We're starting with research labs that do grasping. They have good arms and poor grippers, and they want a four-finger robot hand, left-handed first, that handles things the way a person does. We plan on 30 a year, and the first few must be in users' labs soon. Each finger has to spread at least 15 degrees to either side and bend at least 80 degrees at each joint. Spreading, curling at the root and bending further out need separate control. Each fingertip must carry 0.7 kg, call it 7 N, with the finger straight, and the fingers must reach 180 degrees a second. The thumb must also swing across the palm. It's set before a grasp, so 8 seconds is fine. Users want joint torques, and the full force and moment at each fingertip, up to 30 N.

It bolts to the standard robot flange, ISO 9409-1-50-4-M6. Keep it under 2.5 kg, under 350 mm from flange to fingertip, and the palm under 140 mm wide, thumb not counted. The arm gives us 24 V and about 65 W for an ordinary grasp, with short peaks above that. We get six wires at most and no cabinet beside the arm, and the plug must be reachable with the hand mounted. It's for dry indoor labs. A user should be able to change a broken finger without soldering.

Parts and assembly should stay under 20,000 euros a hand. Our partner is a small precision milling and turning shop. They can't cut gears, and one fitter will build every hand.

# The design

**What the fingertip asks of the joints**

I start with proportions. I set 67.8 mm from the knuckle to the middle joint, 30 mm to the end joint and 29.5 mm to the contact point, which makes 127.3 mm. With the finger straight, 7 N at the tip needs 7 × 0.1273 = 0.89 N m at the knuckle, and sideways the same. At 180 degrees a second the joint turns at 30 rpm.

Tendons from motors behind the wrist would give slimmer fingers, but a user would have to thread and tension them again after changing a finger. So the drives go inside the hand, in four identical finger modules. The thumb is a fourth copy on a swinging carrier. One fitter then learns one module and builds 120 a year.

**Two motors that share the knuckle**

The knuckle has a spread axis square to the palm, with the curl axis crossing it. A 16 mm brushless motor with a 159:1 planetary gearhead can give 0.3 N m. Through a 2:1 bevel pair that is 0.3 × 2 × 0.92 = 0.55 N m, so one motor per axis falls short. A 4:1 pair would reach the torque, but the motor would then have to turn at 30 × 4 × 159 = 19,000 rpm.

I use a bevel differential instead. Both motors drive both axes and together give 1.1 N m at 9,540 rpm. The price is that curl and spread share this torque and speed.

Side by side, the two motors would make each module 16.5 mm wider. Three modules would take the palm from 125.5 to 175 mm, so the motors stand one behind the other, palm to back. That allows a 40 mm finger pitch.

The bevel gears come hardened from a gear maker, because the shop can't cut them. Each is set by a shim chosen in 0.05 mm steps, so the fitter sets the mesh by exchanging a ring. The two bearing ears are aligned on a mandrel, then reamed and dowelled with the top plate. Those pieces stay a set.

**The outer joints**

The end joint follows the middle one at about 1:1, so the middle drive feels the tip load at 59.5 + 29.5 = 89 mm: 7 × 0.089 = 0.62 N m. A second geared motor like those in the knuckle is 53.3 mm long, and the proximal link has only 28.9 mm between the torque sensor and the end wall. The bare 28 mm motor fits. It drives a 3:1 bevel pair and a 100:1 strain-wave reducer that lies on the joint's axis. That gives 3.3 mN m × 3 × 100 × 0.7 = 0.69 N m, at 9,000 rpm.

A motor for the end joint would add four motors and four reducers to a hand that must cost under 20,000 euros. A crossed bronze rod does the job. At full bend its lever at the hub is 5.54 mm, so 7 N at the tip loads it with 7 × 29.5 / 5.54 = 37 N. It is bowed by 2 mm to pass the reducer. On its 1.8 × 2.5 mm section, direct load and bending come to 37 / 4.5 + 37 × 2 / 1.35 = 63 MPa. The 30 N that the tip must measure make it 270 MPa, so the bronze must be a hard temper that yields well above that. A peg in a slot stops both joints just outside their 0 to 90 degrees.

**Swinging the thumb**

The thumb's module leans 35 degrees, so its straight tip stands 85 + 127.3 × sin 35° = 158 mm from the hinge. There, 7 N asks for 1.1 N m. With the hinge held level, the thumb's own weight, about 0.4 kg at 80 mm, adds 0.3 N m, which makes 1.4 N m. A geared motor on the hinge would have to hold that for the whole grasp. An M6 × 1 spindle holds it without current, and the 8 seconds allowed leave time for a screw. It pushes with 90 N on a lever whose effective length falls to 17.5 mm at the ends of travel: 1.58 N m, which I rate at 1.5. The motor sits in a swinging cradle so that the spindle can follow the lever's arc.

**Feeling the load**

The crown of each yoke is a four-spoked plate with gauges for the knuckle's two torques. The arm that takes the reducer's output is gauged for the middle joint. In the fingertip, three thin spokes carry gauges for six axes. The tip's covers touch only the sensor's cap and stay 0.7 mm off the middle link, or part of the load would bypass the spokes.

**Structure and skin**

Most load-bearing finger and palm pieces are milled from 7075 aluminium. Steel weighs 2.8 times as much, and changing only 170 g of them to steel would use up the 0.3 kg I have in hand. The wrist flange, bearing plate and thumb shelf are 6061. The cross shaft, curl pin and thumb pivot are 42CrMo4. Milling asks for open pockets and round corners: the proximal frame's channel has 4.2 mm corners, so an 8 mm cutter reaches its end.

The palm plate is 4 mm thick at its rim and rises in steps to 10 mm at the wrist. Stiffness goes with the cube of thickness, so the root is about 16 times as stiff as a plain 4 mm plate.

There are twelve different covers. Twelve injection tools at perhaps 5,000 euros each would put 2,000 euros on every hand of the first year. They are sintered from nylon powder and painted instead, which also allows thin laps and curved inner walls. The grip pads are NBR, pressed in simple two-part moulds and bonded into recesses. In a dry lab I leave the joints unsealed.

**Wires across a moving knuckle**

The fingers' drivers and controllers sit on boards on the modules' flanks, and the driver for the thumb's swing on a board in the palm. That leaves five conductors at the wrist: two for power and three for a serial link. Their socket looks out of the back of the wrist.

A full curl draws 29.6 mm of wire over the knuckle. A loose loop would rub in the covers, so a 2.4 mm round bundle runs round a sprung shoe on the module's back. The shoe's 18 mm of travel gives 36 mm. The bundle is clamped on both sides of the joint, so no plug is pulled. Flat cable lies only where nothing moves.

**Putting it together, and changing a finger**

The 60 mm foot of the hand covers the arm's screws on their 50 mm circle. So the flange is bolted on first, and the hand plugs into it and is drawn down by four cone-point screws. The loaded hand, held level, puts about 10 N m on this joint. Keeping the face shut takes 1.1 kN, and each screw gives about 1 kN at 1.5 N m.

Each module is built and tested on the bench. Four M2.5 screws fix it, and spring probes make its five contacts as it closes. To change a palm finger, the thumb and both palm shells come off first.

**Check against the brief**

- Left hand: met; seen from the palm, fingers up, the thumb is on the left.
- Flange: met; four 6.6 mm holes on 50 mm, with a 31.5 mm spigot and a 6 mm dowel.
- Length: met, 175 + 67.8 + 30 + 40.5 = 313 mm. Palm width: met, 125.5 mm.
- Mass: 2.2 kg by estimate, to be weighed.
- 7 N at the tip: the motors' torque is enough in pure curl and in pure spread, even with about 0.1 N m at the knuckle for the finger's own weight. At the middle joint, 0.69 N m leaves too little over 0.62 and the outer links' weight to trust an assumed 70% efficiency. It must be measured, and the motor made stronger if it falls short. The gearheads' shafts and the small reducers' life are to be tested under the 7 N. Missed on the diagonal, where the shared motors hold 1.1 / (1.41 × 0.127) = 6.1 N continuously, less the finger's own weight. That takes gearheads that give 1.41 × 0.99 / (2 × 2 × 0.92) = 0.38 N m each. The same motors reach that only if 0.38 / (159 × 0.0033) = 72% gets through the gears, which must be measured; if not, they must be stronger. Longer drives lengthen the palm, which has the 37 mm between 313 and 350 to grow.
- 180 degrees a second: the drives are rated for it, one knuckle motion at a time; both at once share it. To be tested under load.
- Range: each module alone gives 90 degrees of bend and 20 of spread. On the hand it is only partly met. Finger covers stand 6 mm apart, so a finger leans fully only when its neighbour leans away, and the thumb meets a straight index finger at about 60 degrees of curl. The controller keeps them apart. A 15 degree lean carries the tip 33 mm sideways, and the palm may grow by only 14.5 mm, so I ask the buyer: is full travel enough when the neighbours make way?
- Separate control: met, with three drives in each finger.
- Thumb swing: met, 90 / 14 = 6.4 s.
- Joint torques: partly met. Spread, curl and the middle joint are gauged; the end joint's torque has to be worked out from the tip sensor, and the thumb's swing has no torque sensor. Its lever must be gauged too. How far to thin it, so that it strains enough, and how the gauges' lead crosses the hinge have still to be worked out. The yoke's gauges stand 22.8 mm beyond the knuckle, so of a straight finger's 0.89 N m they read 7 × 0.1045 = 0.73. The controller must add the rest from the tip sensor, and a way must be found for pushes elsewhere on the finger.
- Tip sensing: designed for 30 N; calibration to be tested.
- 24 V: met. 65 W: to be tested in an ordinary grasp. With every motor at its rated current the hand could draw 12 × 0.3 + 0.2 + 0.75 = 4.55 A, or 109 W, which the arm allows only as a short peak. So the controllers must hold the lasting total to 65 / 24 = 2.7 A.
- Wires and plug: met, five conductors, reached from behind. No cabinet: met, as the motors' drivers and controllers are in the hand.
- Finger change without soldering: met.
- 30 a year by one fitter: not shown. Some 220 working days leave 7 for each hand; the first build must be timed. The first few wait for the changes below.
- 20,000 euros: not costed; parts and the fitter's hours must be priced before release. The coupled end joint, the repeated module and the printed covers serve it.

The weakest spot is the knuckle gearhead. Its pinion has no outer bearing, and 0.3 N m at a 4.4 mm mean radius puts 68 N of tooth force across the shaft. I expect that to exceed a catalogue rating, so the gearheads would wear out early. At 0.38 N m it becomes 86 N, so each pinion must get a bearing round its hub, as the differential leaves no room beyond the teeth. The knuckle may have to stand a little further from the motors for it. The knuckle's angle is read at the drives, so gear play goes unseen: about 127.3 × (0.04 / 10 + 0.04 / 5.6) = 1.4 mm at the tip. If that spoils a grasp, the joint needs its own angle sensor. There is no brake, so the fingers can lose their grip when the supply is cut. A dropped load can hurt someone, and the proximal link has no room for a brake. So the manual allows such loads only behind a guard that keeps people clear of their fall, and has them set down before anyone reaches in. None of the changes to the hand is in the model that follows, and the gearheads, pinion bearings and the thumb lever's gauges hold up its release.

design.py (build123d, millimetres) builds the pieces and their assembly, and ends with product, the parts list, where each made piece names the folder of its shop programs. Part 1 of 5:

FILE: design.py
"""Four-finger dexterous hand, left: four identical finger modules on one palm, 17 joints, 13 drives.

A finger's pieces are drawn in the frame of their link: the origin on the joint, z along the link,
x across it, the palm side toward -y. The palm's pieces are drawn in the frame of the hand.
"""
import functools
import math
from bisect import bisect
from collections import namedtuple
from itertools import accumulate

from build123d import *


# ---------------------------------------------------------------- axes
PROXIMAL, MIDDLE, CONTACT = 67.8, 30, 29.5      # knuckle to middle joint, to end joint, to the tip's contact point
PITCH, KNUCKLE_Z, MIDDLE_RISE = 40, 170, 5
KNUCKLES = {"index": (-PITCH, KNUCKLE_Z), "middle": (0, KNUCKLE_Z + MIDDLE_RISE), "ring": (PITCH, KNUCKLE_Z)}
PIVOT = (-27, -5)                               # the thumb's opposition axis, along z
THUMB_OUT, THUMB_SIDE, THUMB_Z, THUMB_LEAN = 85, 6, 118, 35
SPREAD_RANGE, CURL_RANGE, OPPOSITION_RANGE = (-20, 20), (0, 90), (0, 90)  # degrees from the straight, open hand
POSE = {"index": (-3, 3, 20), "middle": (-1, 7, 30), "ring": (4, 18, 28), "thumb": (0, 18, 17)}  # spread, curl, middle joint
OPPOSITION = 50
DIGITS = list(POSE)
X, Y, Z = Vector(1, 0, 0), Vector(0, 1, 0), Vector(0, 0, 1)
SIDES = (-1, 1)

# ---------------------------------------------------------------- bought units
MOTOR_D, MOTOR_L, GEARHEAD_L = 16, 28, 25.3
MOTOR_PILOT, MOTOR_BOLTS, MOTOR_SHAFT = 6, 5, (1.5, 6)          # pilot, screw radius, shaft diameter and length
GEARHEAD_PILOT, GEARHEAD_BOLTS, GEARHEAD_SHAFT = 7, 5.5, (3, 10.5)  # the same of the gearhead
THUMB_MOTOR_L, SPINDLE_ROOT = 48, 5                             # the spindle drive's case, and the shaft in its bearing
REDUCER_D, REDUCER_L, REDUCER_RATIO = 20, 13.4, 100
SPLINE_T, CUP_D, CUP_BOSS_D, CUP_BOLTS = 3.5, 12.8, 10.5, 3.8   # inside the reducer
MODULE, MITRE_MODULE, BACKLASH = 0.5, 0.8, 0.04                 # of the bevel pairs; of the differential; play of a lapped mesh
KNUCKLE_TEETH, MITRE_TEETH, FINGER_TEETH = (20, 40), 14, (14, 42)  # 2:1, 1:1 and 3:1
MITRE_FACE, MITRE_NOSE, MITRE_BACK, MITRE_HUB_END = 2.6, (4.2, 3.22), 6.9, 9.6  # the nose's diameter and end; ends from the cone's apex
MITRE_HUB_D, IDLER_HUB_D, KEY = 7.96, 6, (1.5, 3)               # the key pin lies half in the hub
THRUST_D, THRUST_FACE = 5.4, 9.1                                # a thrust ring, and the floor of its recess in the gear's hub
# Every bevel gear stops on a shim. The fitter chooses each in steps of 0.05, which is 0.016 of backlash or less, and takes up the end float in the same way
GEAR_SHIM, PINION_SHIM, MOTOR_SHIM = (3.05, 4, 0.2), (1.5, 2.9, 0.3), 0.3  # bore, outside and middle thickness
Bearing = namedtuple("Bearing", "bore outside width flange_d flange_t", defaults=(0, 0))
KNUCKLE_BEARING, LINK_BEARING = Bearing(3, 8, 4, 9.5, 0.9), Bearing(7, 11, 3, 12.2, 0.6)    # F693ZZ and MF117ZZ
SMALL_BEARING, SHAFT_BEARING = Bearing(3, 6, 2.5, 7.2, 0.6), Bearing(2, 5, 2.5, 6.2, 0.6)   # MF63ZZ and MF52ZZ
PIVOT_BEARING = Bearing(6, 13, 5)                               # 686
# Only a bearing's outer ring is tight, so that it keeps its play: shafts are of nominal size, a push fit. Dowels are m6 in H7 holes
PRESS, RUN, BOND, FLOAT = 0.005, 0.03, 0.02, 0.02               # outer rings in their seats; running play; play for retaining compound; end float
KNUCKLE_SEAT, LINK_SEAT, SMALL_SEAT, SHAFT_SEAT, PIVOT_SEAT = (b.outside - PRESS for b in (KNUCKLE_BEARING, LINK_BEARING, SMALL_BEARING, SHAFT_BEARING, PIVOT_BEARING))
DOWEL, PALM_DOWEL, WRIST_DOWEL = (2, 6), (3, 8), (6, 12)        # diameter and length
DIAMOND_LAND, DIAMOND_PLAY, DIAMOND_WAIST = 0.4, 0.02, 1.6      # the diamond pin's two lands, their play, and its width between the other two corners
CUP_PIN, CROSS_PIN = (1.5, 4), (2.5, 12)                        # spring pins
CURL_CLIP, CRADLE_CLIP = (1.9, 4.5, 0.5), (5, 11, 0.7)          # DIN 6799: groove, outside, thickness
FLAT = 0.4                                                      # depth of the flat on a 3 mm shaft

# ---------------------------------------------------------------- base unit (origin: the knuckle)
MOTOR_Y = (-2.5, 14)
BASE_HALF, BASE_FACE, BASE_BACK = 12.5, -15, 23                 # the face lies on the palm plate
TOP_PLATE, BOTTOM_PLATE = (-19.5, -15.5), (-80, -75)
PILOT_SEAT = 1.2                                                # for the gearhead's pilot
TIE_X, TIE_Y, TIE_D = 8, sum(MOTOR_Y) / 2, 4
EAR_IN, EAR_OUT, EAR_R, EAR_FOOT, EAR_SCREW_X = -10.7, -14.1, 5.5, -31, 9.5  # the ear on the palm side
BACK_EAR, BACK_EAR_WINDOW, BACK_EAR_SCREW_X = (12.5, 17.5), (6.2, -6), 10
SADDLE, SADDLE_R, SADDLE_CORNER = (7, 12.4), 6, 4               # the back ear's crown: half width and top; its round edge, over which the bundle bends
GUARD_FRONT, GUARD_FOOT, GUARD_R = 6, 9, 10.9                   # the crown runs on over the bevel wheel
EAR_DOWEL_X, BACK_EAR_FOOT, FLANGE_PROUD = 4.5, (22.5, 3), 0.6  # the foot's end and height; how far the bearings stand out of the ears
MOUNT_X, MOUNT_Z = 6.5, (-27.5, sum(BOTTOM_PLATE) / 2)          # the module's four screws
PINION_HUB_D, PINION_END, PINION_SCREW_Z, RING_MAGNET = 7, -15.2, -12.2, (9, 1.5)  # hub, set screw and magnet
CROSS_ENDS, CROSS_HUB = (-15.8, 16), (6, 3)                     # the hub's diameter and half length
CURL_NECK, SET_SCREW = (2.6, 2.4), (2, 2)                       # the groove in the curl pin, and the screw that stands in it
YOKE_HALF, YOKE_T, YOKE_TOP, YOKE_R, YOKE_ARCH = 15, 8, 20, 7, (12.7, 17.4)
YOKE_EYE_X, YOKE_EYE_R, YOKE_EYE_TOP, YOKE_HAUNCH, IDLER_ROOM = 13.2, 5, 3, (9.8, 8), 0.2  # the haunch leaves the eye at this x and meets the leg at this z
YOKE_RIDGE = (2.5, 1)                                           # half width; beside it the eyes lie this much lower, to pass the bevel wheel
YOKE_FLANGE_X = YOKE_EYE_X + KNUCKLE_BEARING.flange_t           # the outer faces of the yoke's bearings
GAUGE_Z, GAUGE_HALF, GAUGE_R, GAUGE_NECK, GAUGE_SCREW_Y = (21, 24.6), (10.8, 9), 4.2, 5, 4  # two-axis torque sensor
GAUGE_PLAY = 0.03                                               # on each side of its plate in the frame's foot
GAUGE_WINDOW, GAUGE_WINDOW_AT = 5, 4                            # four windows leave four spokes
FLANK_BOARD, FLANK_BOARD_AT, FLANK_SCREW_Y = (35, 65, 1), (6.5, -47.8), (1.5, 3)  # size; y and z of its middle; its upper and lower screw
BACK_BOARD, KNUCKLE_BOARD = (24, 26, 1), (22, 18, 0.8)          # width, height, thickness
CORNER_RIBBON_Z, DRIVE_RIBBON_Z, RIBBON_X, RIBBON_Y = -29.5, -50.8, 4, 15.5  # the flat cables round the back; their sockets on the back board and on the flanks
KNUCKLE_LANDS, KNUCKLE_FLEX_Y, KNUCKLE_FLEX_Z = (-TIE_X, -1.2), 8.7, -21.3  # the knuckle board's flex: x and y of its lands, and its socket
MOTOR_SOCKET_Z, MOTOR_NOTCH = -64.8, (6.5, 8.5)                 # the gearmotors' sockets, and the way to each
INLET_AT, BUNDLE_Z, CONTACT_SOCKET = (-4, -52.3), -37.5, (6, -62.8)  # y and z of the probes' socket; z of the knuckle bundle's; x and z of the thumb cable's
PROBE_PITCH, PROBE_Z, CONTACT_T = 2.54, -72.5, 1
POWER_FILM, SIGNAL_FILM = 0.2, 0.1                              # insulation under the boards that lie flat on metal, with 24 V and with 3.3 V
CONTACT_FACE = BASE_FACE + POWER_FILM + CONTACT_T

# ---------------------------------------------------------------- the knuckle's bundle and its take-up, on the back of the base unit
BUNDLE_D, END_LEAD_D, TIP_LEAD_D, BEND = 2.4, 1.4, 1.2, 3.1
PAY_OUT, SLIDE = 29.6, 0.2                                      # what the full curl draws out of the tray; play of printed pieces that slide
TRAY_HALF, TRAY_Z, TRAY_WALL, TRAY_SCREW_X = 10.2, (-82, -46), 1.2, 8
TRAY_Y = (BASE_BACK + TRAY_WALL, BASE_BACK + TRAY_WALL + BUNDLE_D + 2 * SLIDE)  # from its floor to its lid
SHOE_R, SHOE_Z, SHOE_TRAVEL = 6.3, -67, (-70.5, -52.5)          # its centre as drawn, and at its stops
SHOE_POCKET, SHOE_KEY = 4.2, (3, 10)                            # the spring's seat; the key's width and end, both from the centre
# 0.18 N/mm: it presses with 1.2 N on the lower stop and 4.4 N on the upper, where it is 2.3 mm clear of solid
TAKE_UP_WIRE, TAKE_UP_D, TAKE_UP_COILS, TAKE_UP_FREE, TAKE_UP_SEAT = 0.4, 5, 15, 34, -47.2
CHUTE_Y, CHUTE_TURNS, CHUTE_END, CHUTE_WALL = (26.8, 29.2), (-51.5, -44.5, -30.5), -25.5, 0.9  # the tray's chute, 1 mm over the bundle's socket; where it rises, turns in and falls
CHUTE_ROOM = (3.2, 30.4)                                        # half width and back of its way inside the back shell
BACK_NOTCH = (6, 4)                                             # in the back board's top edge
ANCHOR_Z, ANCHOR_Y, ANCHOR_HALF, ANCHOR_FLARE = (18, 20.5), (6.2, 12.2, 16), 6, 2.5  # the bar under the frame's foot; its front, back and jaw; the jaw's half width and bell mouth
ANCHOR_SCREW, JAW_T, JAW_SCREW_X = (12.3, 8.2), 2.4, 3.5        # x and y of its screws; the loose jaw
GRIP, PILOT = 0.3, 1.25                                         # how far a clamp squeezes its wires; the hole for a 1.6 mm thread-forming screw

# ---------------------------------------------------------------- finger unit
FRAME_HALF, FRAME_R, FRAME_FOOT, FRAME_FLOOR, FRAME_WALL, FRAME_EAR = 14, 10.5, 20.5, -9, (53.5, 55.2), (10.3, 12.3)
FINGER_MOTOR_X, MOTOR_BAY_X, MOTOR_FACE = 2.7, -9, FRAME_WALL[0] - MOTOR_SHIM
LEDGE_Y, LEDGE_TOP, LEDGE_R = 7.5, 58.2, 4.2                    # on the end wall, for the leads' clamp
LEAD_JAW, LEAD_JAW_X = (10, 1.7, 4.2), 3.2                      # each half of that clamp; its grooves
LEAD_LANES, LOOP_CLAMP, LOOP_CLAMP_AT, LOOP_LEAN = (-2.6, 0.7), (10, 3.6, 2.2), (1.8, 8.9), 42  # x of the leads' loops; their clamp on the rear bridge, and the slant of its groove
LINK_BOARD, LINK_BOARD_Z = (27, 31, 0.8), 38.5
LINK_MOTOR_Z, LINK_BUNDLE_Z, LEAD_Z, LEAD_X = 29.5, 41, 49.5, (-4.2, 5.6)  # the sockets of the motor, of the bundle, and of the tip's and the end joint's lead
GAUGE_LANDS, END_LANDS, ARM_LANDS = (-5.8, 25), (2, 23.6), (-4.6, 25.2)  # x and z on the link board; y and z on the Hall board
SPLINE_BOLTS, SPLINE_ANGLES = 8.5, (55, 145, 235, 325)          # the reducer's screws
TRUNNION_END, WHEEL_BACK, GENERATOR_SEAT = 8.8, 4.6, (2.6, -3.8)  # in the middle joint; the seat's diameter and shoulder
PINION_NOSE = (3, 7.8)                                          # diameter and end of the cap on the finger pinion's bore
CHEEK_X, CHEEK_BOSS, CHEEK_KEY_X = (12.5, 14), (9, 11.3), 12.1  # the boss's radius and inner face; the key between the bridges
BRIDGE_Z, BRIDGE_Y, BRIDGE_SCREW_Y, BRIDGE_SCREW_STEP, COVER_SCREW_X = (10.7, 17.3), (6.4, 10.9), 8.4, 3.8, 5
BRIDGE_R = 1.5                                                  # its inner edges, which the leads pass
ARM_X, ARM_HUB_R, ARM_HALF, ARM_LUG_Z = (2.3, 4.8), 7, 5, (10.9, 17.3)
ARM_LUG_HALF, LUG_SCREW_AT, LUG_DOWEL_AT = 6.1, (1.1, 1.55), (3.35, -0.45)  # the lug's half width; y and z of its holes from its middle
FRAME_PIN, HUB_PIN, ROD_PIN = (SPLINE_BOLTS, 190), (8.4, -60), (2, 8)  # the rod's pins: radius, and angle from y; they give 1:1 where the finger is straight
ROD_X, ROD_EYE, ROD_WIDTH, ROD_BOW = (-6.6, -4.1), 1.8, 1.8, 2
HUB_X, HUB_R, HUB_TOP, HUB_NECK, HUB_NECK_X, HUB_FLANGE = (-10, 1.5), 10.4, 6.5, 6.4, -7, (11, 13)
STOP_D, STOP_R, STOP_RANGE = 4, 8.3, (-1.5, 91.5)               # a peg on the hub runs in a slot of the cheek
AXLE_L, AXLE_START, HALL_BOARD, HALL_SCREW_Y = 20, -13.2, (19, 0.8), 6.5  # end axle and its sensor
SENSOR_D, SENSOR_Z, SENSOR_BORE, SENSOR_SHOULDER = 20, 13.5, 17.4, 0.5
SPRING_T, SPRING_BOLTS, SPRING_LOBE_R, SPRING_PAD_W = 2.2, 2.4, 2, 6.4  # the sensor's spring
SPOKE_W, SPOKE_END, SPOKE_GAUGE_R, BEAM_T, LOBES = 1.6, 6.6, 4.9, 0.6, (0, 120, 240)  # a spoke stands between two lobes
TIP_BOARD_Z, NOSE_D, NOSE_END, NOSE_SCREW_Z = 18, 7, 36, 33.5   # the sensor's nose carries the tip shells
CAP_DOWEL_Z, CAP_DOWEL_END = 22.5, 12.5                         # two dowels in the shells' seam clock them
TIP_WIRE, TIP_LANDS, SLEEVE = (5.3, 30), 5.8, (1.9, 2.5)  # radius and angle of the tip's lead; y of its lands; its sleeve's bore and outside

# ---------------------------------------------------------------- wrist, palm and thumb drive
WRIST = (0, -2)
FLANGE_D, FLANGE_T, SCALLOPS, SCALLOP_R, SCALLOP_DEPTH = 68, 9, 8, 14, 1.8
ISO_CIRCLE, ISO_SPIGOT, ISO_SPIGOT_H, ISO_HOLE, ISO_HEAD = 50, 31.5, 4, 6.6, (11, 6.3)  # the tool's side of ISO 9409-1-50-4-M6
SPIGOT_D, SPIGOT_H, LOCK_Z, LOCK_SCREW, DIMPLE_D = 28, 8.5, 5.5, (5, 16), 4.6  # the hand plugs into its flange, and four cone points lock it
DRAW, CATCH_HOLE, CATCH_DEPTH = 0.25, (4, 2.8), 2.3             # the dimples stand so much over their screws; the hole for the safety screw's dog, and how far this enters
CLOCK_PIN_AT = (21, 270)                                        # radius and angle of the dowel that clocks the hand on its flange
WRIST_D, WRIST_TOP, COLUMN_X, COLUMN_BACK, COLUMN_TOP = 60, 17, (-14, 19), 21, 39
CABLE_WAY, CABLE_WAY_D, CABLE_HOLE = (2.5, -2), 14, 10          # up through the column and the bearing plate
SOCKET_Z, SOCKET_THREAD, SOCKET_FLANGE, PLUG_ROOM = 27, (12, 12), (14, 1.5), 15  # the host's socket at the back of the wrist
PLATE_T, PLATE_HALF, PLATE_WAIST, PLATE_TOP = 4, 50, 85, -23.5   # the palm plate; its top edge from the knuckles
PALM_FRONT = BASE_FACE - PLATE_T
# The plate's front rises in three arches, as far as the shell leaves room: height, and outline in x and z
ARCHES = [(2, [(-38, 0), (-38, 96), (-30, 122), (32, 122), (46, 84), (46, 0)]), (4, [(-14, 0), (-14, 42), (-11, 49), (-11, 86), (39, 86), (44, 70), (44, 0)]), (6, [(-14, 0), (-14, 40), (-7, 57), (33, 57), (33, 0)])]
ARCH_R, COUNTERBORE, BACKING = 6, 6.5, 3                        # their corners; the way to the modules' screws; the shell is solid behind the palm's pad, and so far round it
PALM_BOARD_Z, PALM_BOARD_HALF, BOARD_ROOM = (95.3, 138.5), 51, 1.5  # the palm board and the room under it
PALM_SOCKETS = {"power": (20, 124), "host": (20, 112), "motor": (20, 105), "thumb": (-21.5, 112), "angle": (-20.5, 120), "limits": (-20.5, 127)}  # x and z, between the modules
SHELL_SCREW_Z, SHELL_TOP_SCREW_Z = 132, 146.5
BEARING_PLATE_T, BEARING_PLATE_BACK, CARRIER_Z, CARRIER_R, SHELF_Z, LUG_R = 6, 12, (46, 62), 6.5, (63, 69), 10  # the thumb's hinge
TONGUE_R, HUB_COLLAR = 16.5, (8, 0.95)                          # the hub's tongue, on which the carrier laps; its collars, between the bearings
POT_PILOT = (10, 0.8)                                           # the potentiometer's collar, in the bore under the lower bearing
PIVOT_Z, PIVOT_FLAT = (30, 87.5), 0.6                           # the hinge's shaft; its foot stands out under the potentiometer, for the anvil
LEVER_R, LEVER_START, LEVER_Z, LEVER_SLOT, NUT_D = 25, 45, (73, 87.5), 8, 10  # the lever that swings the thumb
SCREW_Z, SCREW_D, SCREW_PITCH, SCREW_L = 80.2, 6, 1, 51         # its self-locking M6 spindle
NUT_FLANGE = (12, 1)                                            # the flange keeps the spindle from rising
CRADLE_PIVOT, CRADLE_L, CRADLE_FACE, CRADLE_EYE = (54.5, 12), 53.5, 3, 5  # the motor's swinging frame
CRADLE_HALF, CRADLE_Z = (10.2, 12.2), (SCREW_Z - 6.5, SCREW_Z + 6.5)  # inside and outside its rails, which lie level with the spindle
CRADLE_PIN, CRADLE_POST = (6, 3.2), 11                          # its pin: diameter and length in the shelf; the shoulder
SWITCH_R = 10                                                   # the limit sensors' circle
SWITCH_LEAD = math.degrees(math.asin(CARRIER_R / SWITCH_R))     # the lever's edge reaches a sensor at each end of the range

# ---------------------------------------------------------------- covers
WALL, THUMB_WALL, PAD, GAP, SEAM = 2.4, 1.8, 1.3, 0.3, 0.1      # palm wall, thumb wall, pad, room between moving covers, half a seam
TIP_GAP = 0.7                                                   # the tip's shells float on the sensor: 0.25 for the print, 0.1 for their seat, and 0.35 to spare
# Finger sections: z, half width, front, back, corner radius front and back, crown front and back
PROXIMAL_ROWS = [(-10, 17, -19, 22.5, 2.5, 3, 3, 3), (12, 16.8, -19, 21.5, 2.5, 3, 3, 3), (30, 16.8, -17.1, 19.5, 2.5, 3, 3, 3),
                 (48, 16.8, -14.6, 17.2, 3.5, 3, 2, 2.6), (68, 16.3, -13, 15.6, 4.5, 3, 1.6, 2.2)]
MIDDLE_ROWS = [(-15, 16.2, -12.2, 15, 1.5, 3, 0.05, 1.8), (8, 16.3, -12.2, 15.2, 1.5, 3, 0.05, 1.6), (30, 16, -12.2, 14.4, 1.5, 3, 0.05, 1.2)]
TIP_ROWS = [(-13, 16, -12.3, 14, 1.5, 2.4, 0.2, 1.6), (2, 16, -12.3, 13.8, 1.5, 2.4, 0.2, 1.6), (11, 15.7, -12.7, 12.9, 2.6, 2.4, 0.8, 2.4), (17, 14.7, -14, 12.3, 6, 2.2, 2.2, 4),
            (24, 13.6, -14.4, 11.8, 8, 2, 3.4, 5.2), (31, 12, -13.4, 10.6, 8, 2, 3.6, 5), (36, 9.6, -11, 9.2, 7, 2, 3, 4), (39.2, 6.8, -7.4, 8, 5, 1.8, 2, 2.5),
            (40.5, 4.2, -3.6, 7, 2.6, 1.4, 1, 1.4)]
TIP_PAD_EDGE = [(-10.6, 14), (-10.8, 20), (-10, 26), (-7.8, 31.5), (-4, 36), (0, 38.4), (2.6, 39.8), (4.8, 42)]  # y, z
TIP_PAD_END = (3.2, 12)                                                            # on the tip it ends in an arch under the white nail: y and radius
TIP_CHIN = 13                                                                      # up to here the tip's front is flat, and lies on the middle link at full bend
PAD_ARCH, PAD_TOP, PAD_HALF = 21.5, 54, (14, 12)                                   # proximal pad: half widths below and above
SIDE_PLATE, SIDE_PLATE_Z, SIDE_PLATE_X, SIDE_PLATE_T = (40, 17.5), 31, 15.6, 1.2
SIDE_SCREWS_Z = (26, 46)
COVER_WINDOW = (7.1, 7)                                         # half width and top; the pinion turns in it at full bend
COVER_RIB = (7.9, 6.5)                                          # its inner face and its edge
BUNDLE_ARCH = (10, 10.5)                                        # width and top of the way in the proximal shell's back, where the knuckle's wires pass the ear
CHEEK_LAP, CHEEK_LAP_Z = (0.75, 2), (4.2, 9.8)                  # thickness and width; from and to
KNUCKLE_CHEEK_R, MIDDLE_BARREL_R, TIP_BARREL_R, FRONT_BARREL_R = 9, 13.5, 12, 12.2
LIP_Y, LIP_Z = -7, (54.3, 55.1)                                 # the proximal front laps over the frame's end wall
CAP_R, CAP_FRONT, CAP_EDGE, CAP_WALL, CAP_SLOT = 12.3, 17, 3.5, 1.2, 1.5
LUG_FRONT, LUG_TOP, OPENING = -16.6, -7, (15.2, -15.3, 24.5)                            # the deck's opening: half width, front, back
BUNDLE_NOTCH = (5, 26.2)                                        # half width and back of the way for the knuckle's wires
LUG_FLARE = [(13.7, -22), (13.7, -14), (12.7, -12.8), (CAP_R, -11), (CAP_R, LUG_TOP)]  # x, z
LUG_SIDE = [(LUG_FRONT, LUG_TOP), (EAR_IN, LUG_TOP), (-7.4, -12.3), (-4.5, -13.9)]       # y, z; under the finger's cheek at full spread
PLINTH_TOP, PLINTH_FOOT = [(LUG_FRONT, -16), (-11.5, -13.9), (-4.5, -13.9)], [(-4.5, -16.2), (-10, -17.2), (LUG_FRONT, -21)]
# Palm and thumb sections: along the loft, across from and to, front, back, fullness front and back, widest line
PALM_ROWS = [(9.3, -36.5, 36, -35.5, 32.5, 2.1, 2.1, -2), (20, -46, 47.5, -34, 33.5, 2.7, 2.3, -2), (36, -51, 57, -31, 34.5, 3.3, 2.7, 0), (56, -52.5, 63, -28.5, 35, 3.8, 3.3, 2),
             (80, -58, 65, -26.5, 35, 4.6, 4.6, 3), (104, -60.5, 65, -24.6, 34.5, 5.2, 5.4, 3), (122, -60.5, 64, -24, 34, 5.4, 5.5, 3), (134, -60.5, 63.5, -25, 33.5, 5.4, 5.5, 3),
             (150, -60.5, 62.5, -25, 33, 5.4, 5.5, 3), (170, -59, 61, -23, 31, 5.2, 5.2, 3)]
DECK = [(-45, -26), (-32, -23), (-25, -21.3), (-19, -20), (-10, -14.8), (0, -13.3), (14, -12.5), (25, -11), (40, -13)]  # y and height from the knuckle
DECK_SWELL, PALM_SEAM_Y = (8, 28), 6                                                   # the deck rises to the middle finger between these x
PALM_PAD = [(8, 100), (11, 105.5), (17, 104.5), (32, 95), (46, 83), (52.5, 69), (49, 53), (38, 36), (22, 24), (13, 23), (10, 31), (8.6, 66)]  # x, z
THUMB_RECESS = [(-70, 114), (-31, 114), (-16, 107), (-8, 92), (-4.5, 63), (-4.5, 33), (-10, 21), (-24, 17), (-70, 17)]
RECESS_DEPTH, RECESS_SLOPE, RECESS_FACE = 1.1, 3, ((0, -34, 0), 5)                     # the palm's face there: a point, and its lean
HINGE_WINDOW, HINGE_SCOOP = (-14, 42, 77, 21), (8, 5)                                  # the window: to x, from z, to z, to y; width and depth of the scoop round its end
CREASE_Z, CREASE, DECK_BLEND = (115, 125, 130), 0.7, 1.5                               # the crease under the knuckles: from, deepest at, to; its depth; the deck's edge
THUMB_ROWS = [(-124, -6, 6, 0, 16, 2.2, 2.2, 8), (-119, -14, 14, -12, 24, 2.3, 2.3, 6), (-108, -21, 21, -27, 31, 2.5, 2.5, 3), (-91, -25, 25, -42, 35.5, 2.7, 2.9, 0), (-70, -26, 26, -50, 36.5, 2.8, 3.2, -3),
              (-52, -25.5, 25.5, -48, 35.5, 2.8, 3.4, -3), (-40, -24.5, 24.5, -38, 35, 2.9, 3.6, -1), (-29, -23.5, 23.5, -27, 34, 3.3, 3.8, 1), (-16, -22.5, 22.5, -23, 32.5, 3.8, 4, 3), (-4, -21, 21, -22, 30, 4, 4, 3)]
THUMB_EDGE = [(31, 0), (28.5, 22), (27.5, 38), (28, 56), (33, 80), (35.3, 100), (36, 140)]  # what the cover keeps clear of: radius about the pivot, z
THUMB_CLEAR = [(30, 1), (28.8, 16), (27.3, 28), (25, 45), (22.5, 75), (22, 139)]       # its free edge, from the pivot
THUMB_DECK = [(-60, -31), (-32, -24.5), (-19, -20), (-10, -14.5), (0, -12.5), (14, -11), (25, -8), (45, -9)]
THUMB_JOIN, THUMB_FIX_Z = [(29, -12.5, -1), (22, -94, 1)], (-36, -62)             # y, z and side of the screws between the halves; the screws into the carrier
THUMB_POST_R = 3.2                                                                  # round those screws
THUMB_BLEND = 2.5                                                                   # the edge of the thumb's deck


# ================================================================ holes
# at: the mouth; way: into the piece; depth: of the full diameter or the thread; sink: diameter of a 90 degree countersink
Bore = namedtuple("Bore", "at way d depth tap sink ream blind", defaults=(0, 0, False, False))
THREAD_PITCH = {1.6: 0.35, 2: 0.4, 2.5: 0.45, 3: 0.5, 4: 0.7, 5: 0.8, 6: 1, 12: 1}
CLEARANCE = {1.6: 1.8, 2: 2.2, 2.5: 2.7, 3: 3.2, 4: 4.3}
SUNK_HEAD = {1.6: 3.6, 2: 4.5, 2.5: 5.6, 3: 6.7, 4: 9}  # the head's cone, carried up to its top


def plain(at, way, d, depth):
    return Bore(Vector(at), way, d, depth)


def reamed(at, way, d, depth, lead=0.3):
    return Bore(Vector(at), way, d, depth, sink=d + 2 * lead if lead else 0, ream=True)


def doweled(holes, dowel):
    """The blind reamed holes in the next piece, which take half of each dowel."""
    return [reamed(h.at + h.way * h.depth, h.way, dowel[0], dowel[1] / 2, 0.2)._replace(blind=True) for h in holes]


def sunk(at, way, m, depth, below=0.0):
    return Bore(Vector(at), way, CLEARANCE[m], depth, sink=SUNK_HEAD[m] + 2 * below)


def tapped(at, way, m, depth, blind=True):
    return Bore(Vector(at), way, round(m - THREAD_PITCH[m], 2), depth, tap=m, blind=blind)


def under(screws, m, depth, blind=True):
    """The tapped holes in the next piece, where these clearance holes end."""
    return [tapped(h.at + h.way * h.depth, h.way, m, depth, blind) for h in screws]


def drilled_depth(hole):
    return hole.depth + hole.blind * (2 * THREAD_PITCH[hole.tap] if hole.tap else 0.6 * hole.ream)


def drill(holes):
    """Cuts the holes from the part that is being built."""
    tools = []
    for h in holes:
        r, top, deep = h.d / 2 - 0.05 * (h.ream and h.blind), (h.tap or h.d) / 2, drilled_depth(h)
        mouth = [(h.sink / 2, 0), (top, h.sink / 2 - top)] if h.sink else [(top, 0)]
        floor = [(r, h.depth), (r, deep)] * (deep > h.depth) + [(0, deep + 0.6 * r * h.blind)]
        section = Wire.make_polygon([(u, 0, v) for u, v in [(0, 0), *mouth, (top, h.depth), *floor]])
        tools.append(Plane(h.at, z_dir=h.way).location * Solid.revolve(Face(section), 360, Axis.Z))
    add(tools, mode=Mode.SUBTRACT)


def moved(place, holes):
    return [h._replace(at=(place * Pos(h.at)).position, way=(place * Pos(h.way)).position - place.position) for h in holes]


def seats(holes, lift=0.0):
    """Where the screws or pins of these holes stand: z points out of the hole."""
    return [Plane(h.at - h.way * lift, z_dir=-h.way).location for h in holes]


def pins(holes, dowel):
    """Where the dowels of these holes stand, half in the next piece."""
    return [place * Pos(0, 0, -h.depth - dowel[1] / 2) for h, place in zip(holes, seats(holes))]


def polar(r, degrees):
    return r * math.cos(math.radians(degrees)), r * math.sin(math.radians(degrees))


def span(pair):
    return pair[1] - pair[0]


def middle(pair):
    return sum(pair) / 2


def across(y):
    """A sketch plane with x and z as its axes; it extrudes toward -y."""
    return Plane.XZ.offset(-y)


def block(x, y, z, mode=Mode.ADD):
    with Locations((middle(x), middle(y), middle(z))):
        Box(abs(span(x)), abs(span(y)), abs(span(z)), mode=mode)


def barrel(r, x, z=0, mode=Mode.ADD):
    """A cylinder along x, on a finger joint's axis."""
    with Locations((middle(x), 0, z)):
        Cylinder(r, abs(span(x)), rotation=(0, 90, 0), mode=mode)


def post(d, z, at=(0, 0), mode=Mode.ADD):
    with Locations((*at, middle(z))):
        Cylinder(d / 2, abs(span(z)), mode=mode)


def boss(d, y, x, z, mode=Mode.ADD):
    with Locations((x, middle(y), z)):
        Cylinder(d / 2, abs(span(y)), rotation=(90, 0, 0), mode=mode)


def corners(sketch, points):
    return [min(sketch.vertices(), key=lambda v: math.dist((v.X, v.Y), p)) for p in points]


def cut_out(outline, thickness):
    with BuildPart() as sheet:
        extrude(outline, amount=thickness, dir=Z)
    return sheet.part


def turned(profile):
    """A piece turned about z from (radius, z) points."""
    with BuildPart(mode=Mode.PRIVATE) as piece:
        with BuildSketch(Plane.XZ):
            Polygon(*profile, align=None)
        revolve(axis=Axis.Z)
    return piece.part


# ---------------------------------------------------------------- screw patterns of a module
PLATE_LEVELS = (middle(TOP_PLATE), middle(BOTTOM_PLATE))
HEAD_BELOW = 0.3  # the gearhead's screws stay clear of the knuckle board
GEARHEAD_SCREWS = [sunk((s * GEARHEAD_BOLTS, y, TOP_PLATE[1]), -Z, 2, span(TOP_PLATE), HEAD_BELOW) for y in MOTOR_Y for s in SIDES]
TIE_TOP_SCREWS = [plain((s * TIE_X, TIE_Y, TOP_PLATE[1]), -Z, CLEARANCE[2], span(TOP_PLATE)) for s in SIDES]
TIE_BOTTOM_SCREWS = [sunk((s * TIE_X, TIE_Y, BOTTOM_PLATE[0]), Z, 2, span(BOTTOM_PLATE)) for s in SIDES]
EAR_SCREWS = [sunk((s * EAR_SCREW_X, BASE_FACE, PLATE_LEVELS[0] - 0.3), Y, 2, EAR_IN - BASE_FACE) for s in SIDES]
BACK_EAR_SCREWS = [plain((s * BACK_EAR_SCREW_X, middle(BACK_EAR), TOP_PLATE[0]), Z, CLEARANCE[2], span(TOP_PLATE)) for s in SIDES]
MOUNT_SCREWS = [sunk((s * MOUNT_X, PALM_FRONT, z), Y, 2.5, PLATE_T) for z in MOUNT_Z for s in SIDES]
EAR_DOWELS = [reamed((s * EAR_DOWEL_X, BASE_FACE, PLATE_LEVELS[0]), Y, DOWEL[0], EAR_IN - BASE_FACE, 0.2) for s in SIDES]
BACK_EAR_DOWELS = [reamed((s * BACK_EAR_SCREW_X, middle((BACK_EAR[1], BACK_EAR_FOOT[0])), TOP_PLATE[1] + BACK_EAR_FOOT[1]), -Z, DOWEL[0], BACK_EAR_FOOT[1], 0.2) for s in SIDES]
FLANK_TAPS = [tapped((s * BASE_HALF, y, z), X * -s, 1.6, 3.6) for s in SIDES for y, z in zip(FLANK_SCREW_Y, PLATE_LEVELS)]
BACK_TAPS = [tapped((s * 5.5, BASE_BACK, PLATE_LEVELS[0]), -Y, 1.6, 3.6) for s in SIDES]
EAR_FLANGE_Y, BACK_EAR_FLANGE_Y = EAR_IN + FLANGE_PROUD, BACK_EAR[0] - FLANGE_PROUD  # the inner faces of the ears' bearings
EAR_SEAT, BACK_EAR_SEAT, LINK_SEAT_X = EAR_FLANGE_Y - KNUCKLE_BEARING.flange_t, BACK_EAR_FLANGE_Y + KNUCKLE_BEARING.flange_t, FRAME_EAR[1] - LINK_BEARING.flange_t  # where the flanges lie
HUB_ENDS = (SMALL_BEARING.flange_t - CHEEK_BOSS[1] + FLOAT, ARM_X[0] - SMALL_BEARING.flange_t - FLOAT)  # the distal hub's collars reach its bearings' inner rings
GAUGE_SCREWS = [sunk((s * FRAME_HALF, t * GAUGE_SCREW_Y, middle(GAUGE_Z)), X * -s, 1.6, FRAME_HALF - GAUGE_HALF[0]) for s in SIDES for t in SIDES]
MOTOR_SCREWS = [plain((FINGER_MOTOR_X, s * MOTOR_BOLTS, FRAME_WALL[1]), -Z, CLEARANCE[1.6], span(FRAME_WALL)) for s in SIDES]
CURL_SCREW = tapped((0, CROSS_HUB[0] / 2, 0), -Y, SET_SCREW[0], (CROSS_HUB[0] - CURL_NECK[0]) / 2 + 0.2, False)
LID_TOP = TRAY_Y[1] + TRAY_WALL
TRAY_SCREWS = [sunk((s * TRAY_SCREW_X, LID_TOP, PLATE_LEVELS[1]), -Y, 1.6, LID_TOP - BASE_BACK) for s in SIDES]
LID_SCREW = sunk((-middle((TAKE_UP_D / 2 + SLIDE, SHOE_R)), LID_TOP, middle((SHOE_TRAVEL[1], TRAY_Z[1]))), -Y, 1.6, TRAY_WALL)
ANCHOR_SCREWS = [plain((s * ANCHOR_SCREW[0], ANCHOR_SCREW[1], ANCHOR_Z[0]), Z, CLEARANCE[1.6], span(ANCHOR_Z)) for s in SIDES]
JAW_SCREWS = [sunk((s * JAW_SCREW_X, ANCHOR_Y[2] + JAW_T, ANCHOR_Z[0]), -Y, 1.6, JAW_T) for s in SIDES]
LEAD_JAW_AT = Vector(0, FRAME_R + LEAD_JAW[1], middle((FRAME_WALL[1], LEDGE_TOP)))
LEAD_SCREW = sunk(LEAD_JAW_AT + Y * LEAD_JAW[1], -Y, 1.6, 2 * LEAD_JAW[1])
LOOP_SCREW = plain((*LOOP_CLAMP_AT, BRIDGE_Z[1] + LOOP_CLAMP[2]), -Z, CLEARANCE[1.6], LOOP_CLAMP[2])
CAP_DOWELS = [reamed((s * SENSOR_D / 2, 0, CAP_DOWEL_Z), X * -s, DOWEL[0], (SENSOR_D - SENSOR_BORE) / 2 + SENSOR_SHOULDER + 0.1, 0) for s in SIDES]
FRAME_PIN_AT, HUB_PIN_AT, TIP_WIRE_AT = polar(*FRAME_PIN), polar(*HUB_PIN), polar(*TIP_WIRE)
ROD_L = math.dist(FRAME_PIN_AT, (HUB_PIN_AT[0], HUB_PIN_AT[1] + MIDDLE))
SPLINE_PINS = [reamed(Vector(-FRAME_EAR[1], *polar(SPLINE_BOLTS, FRAME_PIN[1] + a)) + Z * PROXIMAL, X, ROD_PIN[0], span(FRAME_EAR), 0.2) for a in (0, 180)]  # the rod's pin and a diamond pin centre the circular spline
SPLINE_SCREWS = [sunk(Vector(-FRAME_EAR[1], *polar(SPLINE_BOLTS, a)) + Z * PROXIMAL, X, 1.6, span(FRAME_EAR)) for a in SPLINE_ANGLES]
LINK_TAPS = [tapped((-11.2, FRAME_R, LINK_BOARD_Z + s * 10.5), -Y, 1.6, 3.8) for s in SIDES]
SIDE_SCREWS = [sunk((s * (SIDE_PLATE_X + SIDE_PLATE_T), 0, z), X * -s, 1.6, SIDE_PLATE_X + SIDE_PLATE_T - FRAME_HALF) for s in SIDES for z in SIDE_SCREWS_Z]
CUP_END = REDUCER_L - FRAME_EAR[0]
CUP_SCREWS = [sunk((ARM_X[1], *polar(CUP_BOLTS, a)), -X, 1.6, ARM_X[1] - CUP_END) for a in (90, 210, 330)]
CUP_PINS = [plain((ARM_X[1], *polar(CUP_BOLTS, a)), -X, CUP_PIN[0], ARM_X[1] - CUP_END) for a in (30, 150, 270)]  # they carry the torque
CHEEK_SCREWS = {s: [sunk((s * CHEEK_X[1], t * BRIDGE_SCREW_Y, middle(BRIDGE_Z) + u * BRIDGE_SCREW_STEP / 2), X * -s, 1.6, span(CHEEK_X)) for t in SIDES for u in SIDES] for s in SIDES}
LUG_SCREWS = [sunk((CHEEK_X[1], s * LUG_SCREW_AT[0], middle(ARM_LUG_Z) + s * LUG_SCREW_AT[1]), -X, 1.6, CHEEK_X[1] - CHEEK_KEY_X) for s in SIDES]
LUG_DOWELS = [reamed((CHEEK_KEY_X, s * LUG_DOWEL_AT[0], middle(ARM_LUG_Z) + s * LUG_DOWEL_AT[1]), X, DOWEL[0], CHEEK_X[1] - CHEEK_KEY_X, 0.2) for s in SIDES]
HALL_TAPS = [tapped((CHEEK_BOSS[1], s * HALL_SCREW_Y, MIDDLE), X, 1.6, CHEEK_X[1] - CHEEK_BOSS[1], False) for s in SIDES]
COVER_SCREWS = [sunk((s * COVER_SCREW_X, -FRONT_BARREL_R + 0.05, middle(BRIDGE_Z)), Y, 1.6, FRONT_BARREL_R - 0.05 - BRIDGE_Y[1]) for s in SIDES]
HOOD_SCREWS = [sunk((s * COVER_SCREW_X, 14.6, middle(BRIDGE_Z)), -Y, 1.6, 14.6 - BRIDGE_Y[1]) for s in SIDES]  # from behind, into the rear bridge
SPRING_SCREWS = [sunk((*polar(SPRING_BOLTS, a), SENSOR_Z + SPRING_T), -Z, 1.6, SPRING_T) for a in LOBES]
CAP_SCREWS = [sunk((*polar(SENSOR_D / 2, a), middle((SENSOR_Z, TIP_BOARD_Z))), -Vector(*polar(1, a)), 1.6, (SENSOR_D - SENSOR_BORE) / 2) for a in LOBES]
NOSE_SCREW = plain((0, -5, NOSE_SCREW_Z), Y, 2.4, 5)            # under the pad

# ---------------------------------------------------------------- screw patterns of the palm
MODULE_PLACES = [Pos(x, 0, z) for x, z in KNUCKLES.values()]
PALM_MOUNTS = [h for place in MODULE_PLACES for h in moved(place, MOUNT_SCREWS)]
SUNK_MOUNTS = [h for h in PALM_MOUNTS if h.at.Z < middle(PALM_BOARD_Z)]
THUMB_PLACE = Pos(-THUMB_OUT, THUMB_SIDE, THUMB_Z) * Rot(0, -THUMB_LEAN, 0) * Rot(0, 0, 90)  # the thumb's module on its carrier
on_flange = lambda r, degrees, z: Vector(*WRIST, z) + Vector(*polar(r, degrees))
# The flange is bolted to the arm first, with the arm's own four ISO 4762 M6 x 10; the standard's dowel clocks the flange, and a smaller one further in the hand
ARM_HOLES = [plain(on_flange(ISO_CIRCLE / 2, a, FLANGE_T), -Z, ISO_HOLE, FLANGE_T) for a in (45, 135, 225, 315)]
ARM_DOWEL = reamed(on_flange(ISO_CIRCLE / 2, 90, FLANGE_T), -Z, WRIST_DOWEL[0], FLANGE_T)
CLOCK_HOLE = reamed(on_flange(*CLOCK_PIN_AT, FLANGE_T), -Z, PALM_DOWEL[0], PALM_DOWEL[1] / 2, 0.2)._replace(blind=True)
LOCK_ANGLES, CATCH_ANGLE = [180 / SCALLOPS + a for a in (0, 90, 180, 270)], 3 * 180 / SCALLOPS
LOCK_TAPS = [tapped(on_flange(FLANGE_D / 2 - SCALLOP_DEPTH + 0.3, a, LOCK_Z), -Vector(*polar(1, a)), LOCK_SCREW[0], (FLANGE_D - SPIGOT_D) / 2 - SCALLOP_DEPTH + 0.6, False) for a in (*LOCK_ANGLES, CATCH_ANGLE)]
# At 1.5 N m each cone point draws the hand down with 1 kN; 1.1 kN in all keep the 60 mm face shut under the 10 N m of the loaded hand. The dog catches it if they come loose
DIMPLES = [Bore(on_flange(SPIGOT_D / 2, a, LOCK_Z + DRAW), -Vector(*polar(1, a)), 1.5, 2, sink=DIMPLE_D, blind=True) for a in LOCK_ANGLES]
CATCH = Bore(on_flange(SPIGOT_D / 2, CATCH_ANGLE, LOCK_Z), -Vector(*polar(1, CATCH_ANGLE)), *CATCH_HOLE, blind=True)
SOCKET_TAP = tapped((CABLE_WAY[0], COLUMN_BACK, SOCKET_Z), -Y, SOCKET_THREAD[0], COLUMN_BACK - CABLE_WAY[1] - CABLE_WAY_D / 2 + 0.5)
COLUMN_ARCH, SHELF_ARCH = PLATE_T + ARCHES[2][0], PLATE_T + ARCHES[1][0]  # the plate's thickness there
PLATE_DOWELS = [reamed((x, BASE_FACE - t, z), Y, PALM_DOWEL[0], t) for x, z, t in ((-3.5, 21, COLUMN_ARCH), (8, 35, COLUMN_ARCH), (4, middle(SHELF_Z), SHELF_ARCH), (28, middle(SHELF_Z), SHELF_ARCH))]
COLUMN_DOWELS = [reamed((x, y, COLUMN_TOP + BEARING_PLATE_T), -Z, PALM_DOWEL[0], BEARING_PLATE_T) for x, y in ((-10, -10), (14, 1.75))]
PLATE_SCREWS = [sunk((x, BASE_FACE - COLUMN_ARCH, z), Y, 3, COLUMN_ARCH) for x in (-10, 14.5) for z in (22, 30)]
SHELF_SCREWS = [sunk((x, BASE_FACE - SHELF_ARCH, middle(SHELF_Z)), Y, 3, SHELF_ARCH) for x in (-7, 16, 40)]
COLUMN_SCREWS = [sunk((x, y, COLUMN_TOP + BEARING_PLATE_T), -Z, 3, BEARING_PLATE_T) for x, y in ((-9, 7.5), (14, 7.5), (14, -4))]
PALM_BOARD_TAPS = [tapped((s * PITCH / 2, BASE_FACE, z), -Y, 2, t, False) for s in SIDES for z, t in ((PALM_BOARD_Z[0] + 4, PLATE_T + ARCHES[0][0]), (PALM_BOARD_Z[1] - 4, PLATE_T))]
SHELL_SCREWS = [plain((x, PALM_FRONT - 2.6, SHELL_SCREW_Z), Y, 2.9, 2.6) for x in (-PITCH, 0, PITCH)]  # ISO 273 medium, as the shell is printed
SHELL_TOP_SCREWS = [plain((s * PITCH / 2, PALM_FRONT - 2.2, SHELL_TOP_SCREW_Z), Y, 2.4, 2.2) for s in SIDES]
BACK_SHELL_SCREWS = [plain((CABLE_WAY[0] + s * 12, COLUMN_BACK + 3, SOCKET_Z), -Y, CLEARANCE[3], 3) for s in SIDES]  # from behind, into the column

POT_TAPS = [tapped((PIVOT[0] + 9.5, PIVOT[1] + s * 4.5, COLUMN_TOP), Z, 2, BEARING_PLATE_T, False) for s in SIDES]
SWITCH_PLACES = [Pos(*PIVOT, SHELF_Z[1]) * Rot(0, 0, LEVER_START + a + s * SWITCH_LEAD) * Pos(SWITCH_R, 0, 0) * Rot(0, 0, -s * 90) for a, s in zip(OPPOSITION_RANGE, SIDES)]
SWITCH_TAPS = [tapped((p * Pos(4.5, 0, 0)).position, -Z, 1.6, 3.6) for p in SWITCH_PLACES]
CRADLE_SCREWS = [plain((-CRADLE_L - CRADLE_FACE, s * GEARHEAD_BOLTS, SCREW_Z), X, CLEARANCE[2], CRADLE_FACE) for s in SIDES]
CRADLE_PIN_SCREW = sunk((*CRADLE_PIVOT, SHELF_Z[0]), Z, 4, span(SHELF_Z) - CRADLE_PIN[1])
CROSS_PINS = [plain((*polar(CARRIER_R, a), z), -Vector(*polar(1, a)), CROSS_PIN[0], 2 * CARRIER_R) for a, z in ((LEVER_START + 180, middle(CARRIER_Z)), (LEVER_START + 90, SCREW_Z))]  # through hub and lever
CARRIER_SCREWS = [sunk((4.4 - TONGUE_R, -CARRIER_R, middle(CARRIER_Z) + s * 4), Y, 3, CARRIER_R) for s in SIDES]
CONTACT_TAPS = [tapped((x, BASE_FACE, PROBE_Z + 11), -Y, 2, PLATE_T, False) for x in (-8.5, -1.5)]
THUMB_FIX_SCREWS = [plain((BASE_HALF + 2, BASE_FACE - PLATE_T / 2, z), -X, CLEARANCE[2], 2) for z in THUMB_FIX_Z]
THUMB_JOIN_SCREWS = [plain((s * 3, y, z), X * -s, CLEARANCE[1.6], 3) for y, z, s in THUMB_JOIN]

HOLES = {
    "Top plate": [*GEARHEAD_SCREWS, *TIE_TOP_SCREWS, *BACK_EAR_SCREWS, *[plain((0, y, TOP_PLATE[1]), -Z, 3.6, span(TOP_PLATE)) for y in MOTOR_Y],
                  *under(EAR_SCREWS, 2, 4.4), *doweled(EAR_DOWELS, DOWEL), *[reamed(h.at + h.way * h.depth, -Z, h.d, span(TOP_PLATE), 0.2) for h in BACK_EAR_DOWELS], *FLANK_TAPS[::2], *BACK_TAPS],
    "Bottom plate": [*TIE_BOTTOM_SCREWS, *under(MOUNT_SCREWS[2:], 2.5, 4.8), *FLANK_TAPS[1::2], *under(TRAY_SCREWS, 1.6, 3.6)],
    "Palm ear": [reamed((0, EAR_SEAT, 0), -Y, KNUCKLE_SEAT, EAR_SEAT - EAR_OUT), *EAR_SCREWS, *EAR_DOWELS, *under(MOUNT_SCREWS[:2], 2.5, EAR_IN - BASE_FACE, False)],
    "Back ear": [reamed((0, BACK_EAR_SEAT, 0), Y, KNUCKLE_SEAT, BACK_EAR[1] - BACK_EAR_SEAT), *under(BACK_EAR_SCREWS, 2, 4.8), *BACK_EAR_DOWELS],
    "Cross shaft": [reamed((CROSS_HUB[0] / 2, 0, 0), -X, KNUCKLE_BEARING.bore + BOND, CROSS_HUB[0]), CURL_SCREW],
    "Yoke": [plain((YOKE_EYE_X, 0, MITRE_HUB_D / 2), -X, KEY[0], YOKE_EYE_X - MITRE_BACK),
             *[reamed((s * YOKE_EYE_X, 0, 0), X * -s, KNUCKLE_SEAT, YOKE_EYE_X - MITRE_BACK) for s in SIDES], *under(GAUGE_SCREWS, 1.6, 4.4, False)],
    "Proximal frame": [*[reamed((s * LINK_SEAT_X, 0, PROXIMAL), X * -s, LINK_SEAT, LINK_SEAT_X - FRAME_EAR[0], 0.2) for s in SIDES], *SPLINE_PINS, *SPLINE_SCREWS, *GAUGE_SCREWS, *MOTOR_SCREWS,
                       reamed((FINGER_MOTOR_X, 0, FRAME_WALL[1]), -Z, MOTOR_PILOT + 0.05, span(FRAME_WALL), 0), *LINK_TAPS, *under(ANCHOR_SCREWS, 1.6, 3.3), *under([LEAD_SCREW], 1.6, FRAME_R - LEDGE_Y, False),
                       *under(SIDE_SCREWS[:2], 1.6, FRAME_HALF + MOTOR_BAY_X, False), *under(SIDE_SCREWS[2:], 1.6, FRAME_HALF - GAUGE_HALF[0], False)],
    "Drive arm": [plain((ARM_X[1], 0, 0), -X, 3.6, span(ARM_X)), *CUP_SCREWS, *CUP_PINS, reamed((ARM_X[0], 0, MIDDLE), X, SMALL_SEAT, span(ARM_X), 0.2), *under(LUG_SCREWS, 1.6, 4.2),
                  *[h._replace(way=-X, depth=DOWEL[1] - h.depth, blind=True) for h in LUG_DOWELS]],
    "Bearing cheek": [reamed((-TRUNNION_END, 0, 0), -X, SHAFT_SEAT, CHEEK_X[1] - TRUNNION_END, 0.2), reamed((-CHEEK_BOSS[1], 0, MIDDLE), -X, SMALL_SEAT, CHEEK_X[1] - CHEEK_BOSS[1], 0.2), *CHEEK_SCREWS[-1]],
    "Sensor cheek": [reamed((TRUNNION_END, 0, 0), X, SHAFT_SEAT, CHEEK_X[1] - TRUNNION_END, 0.2), *CHEEK_SCREWS[1], *LUG_SCREWS, *LUG_DOWELS, *HALL_TAPS],
    "Bridge": [*under(CHEEK_SCREWS[-1][:2] + CHEEK_SCREWS[1][:2], 1.6, 4.2), *under(COVER_SCREWS, 1.6, span(BRIDGE_Y), False), *moved(Rot(0, 0, 180), under([LOOP_SCREW], 1.6, 3.6))],
    "Coupling rod": [reamed((0, y, span(ROD_X)), -Z, ROD_PIN[0] + 0.04, span(ROD_X), 0) for y in (0, ROD_L)],
    "Distal hub": [reamed((HUB_ENDS[0], 0, 0), X, SMALL_BEARING.bore + BOND, span(HUB_ENDS), 0.2), reamed((HUB_X[0], *HUB_PIN_AT), X, ROD_PIN[0] + BOND, span(HUB_X), 0.2),
                   *under(SPRING_SCREWS, 1.6, 3.3), plain((*TIP_WIRE_AT, HUB_FLANGE[1]), -Z, SLEEVE[1], span(HUB_FLANGE))],
    "Spring body": [*SPRING_SCREWS, *under(CAP_SCREWS, 1.6, SENSOR_BORE / 2 - SPOKE_END, False)],
    "Sensor cap": [*CAP_SCREWS, *CAP_DOWELS, plain((0, -NOSE_D / 2, NOSE_SCREW_Z), Y, NOSE_SCREW.d, NOSE_D)],
    "Wrist flange": [*ARM_HOLES, ARM_DOWEL, CLOCK_HOLE, *LOCK_TAPS],
    "Wrist block": [CLOCK_HOLE._replace(way=Z, d=CLOCK_HOLE.d + BOND, depth=CLOCK_HOLE.depth + 0.5, sink=CLOCK_HOLE.sink + 0.2), plain((*CABLE_WAY, COLUMN_TOP), -Z, CABLE_WAY_D, COLUMN_TOP - FLANGE_T + SPIGOT_H), SOCKET_TAP, *DIMPLES, CATCH,
                    *under(PLATE_SCREWS, 3, 6.8), *under(COLUMN_SCREWS, 3, 6.8), *under(BACK_SHELL_SCREWS, 3, 7.8), *doweled(PLATE_DOWELS[:2] + COLUMN_DOWELS, PALM_DOWEL)],
    "Palm plate": [*PALM_MOUNTS, *PLATE_SCREWS, *SHELF_SCREWS, *PLATE_DOWELS, *PALM_BOARD_TAPS,
                   *under(SHELL_SCREWS, 2.5, PLATE_T, False), *[plain(h.at + h.way * h.depth, Y, h.d, PLATE_T) for h in SHELL_TOP_SCREWS]],
    "Bearing plate": [*COLUMN_SCREWS, *COLUMN_DOWELS, *POT_TAPS, plain((*CABLE_WAY, COLUMN_TOP + BEARING_PLATE_T), -Z, CABLE_HOLE, BEARING_PLATE_T),
                      reamed((*PIVOT, COLUMN_TOP + BEARING_PLATE_T), -Z, POT_PILOT[0], BEARING_PLATE_T, 0)],
    "Drive shelf": [*under(SHELF_SCREWS, 3, 6.8), *doweled(PLATE_DOWELS[2:], PALM_DOWEL), *SWITCH_TAPS, plain((*PIVOT, SHELF_Z[0]), Z, 10, span(SHELF_Z)),
                    CRADLE_PIN_SCREW._replace(d=CRADLE_PIN[0], depth=span(SHELF_Z), ream=True)],
    "Pivot shaft": moved(Rot(0, 0, LEVER_START - 90), CROSS_PINS),
    "Thumb hub": [reamed((0, 0, CARRIER_Z[1] + HUB_COLLAR[1]), -Z, PIVOT_BEARING.bore + BOND, span(CARRIER_Z) + 2 * HUB_COLLAR[1]), CROSS_PINS[0], *under(CARRIER_SCREWS, 3, CARRIER_R, False)],
    "Thumb carrier": [*CARRIER_SCREWS, *moved(THUMB_PLACE, MOUNT_SCREWS + CONTACT_TAPS + under(THUMB_FIX_SCREWS, 2, 4.8))],
    "Thumb lever": [reamed((0, 0, LEVER_Z[1]), -Z, PIVOT_BEARING.bore + BOND, span(LEVER_Z)), reamed((*polar(LEVER_R, LEVER_START), LEVER_Z[1]), -Z, NUT_D, span(LEVER_Z)), CROSS_PINS[1]],
    "Thumb nut": [tapped((NUT_D / 2, 0, SCREW_Z), -X, SCREW_D, NUT_D, False)],
    "Motor cradle": [reamed((0, 0, CRADLE_Z[1]), -Z, CRADLE_PIN[0], span(CRADLE_Z)), *CRADLE_SCREWS],
    "Cradle pin": [tapped((0, 0, -CRADLE_PIN[1]), Z, 4, 10)],
}
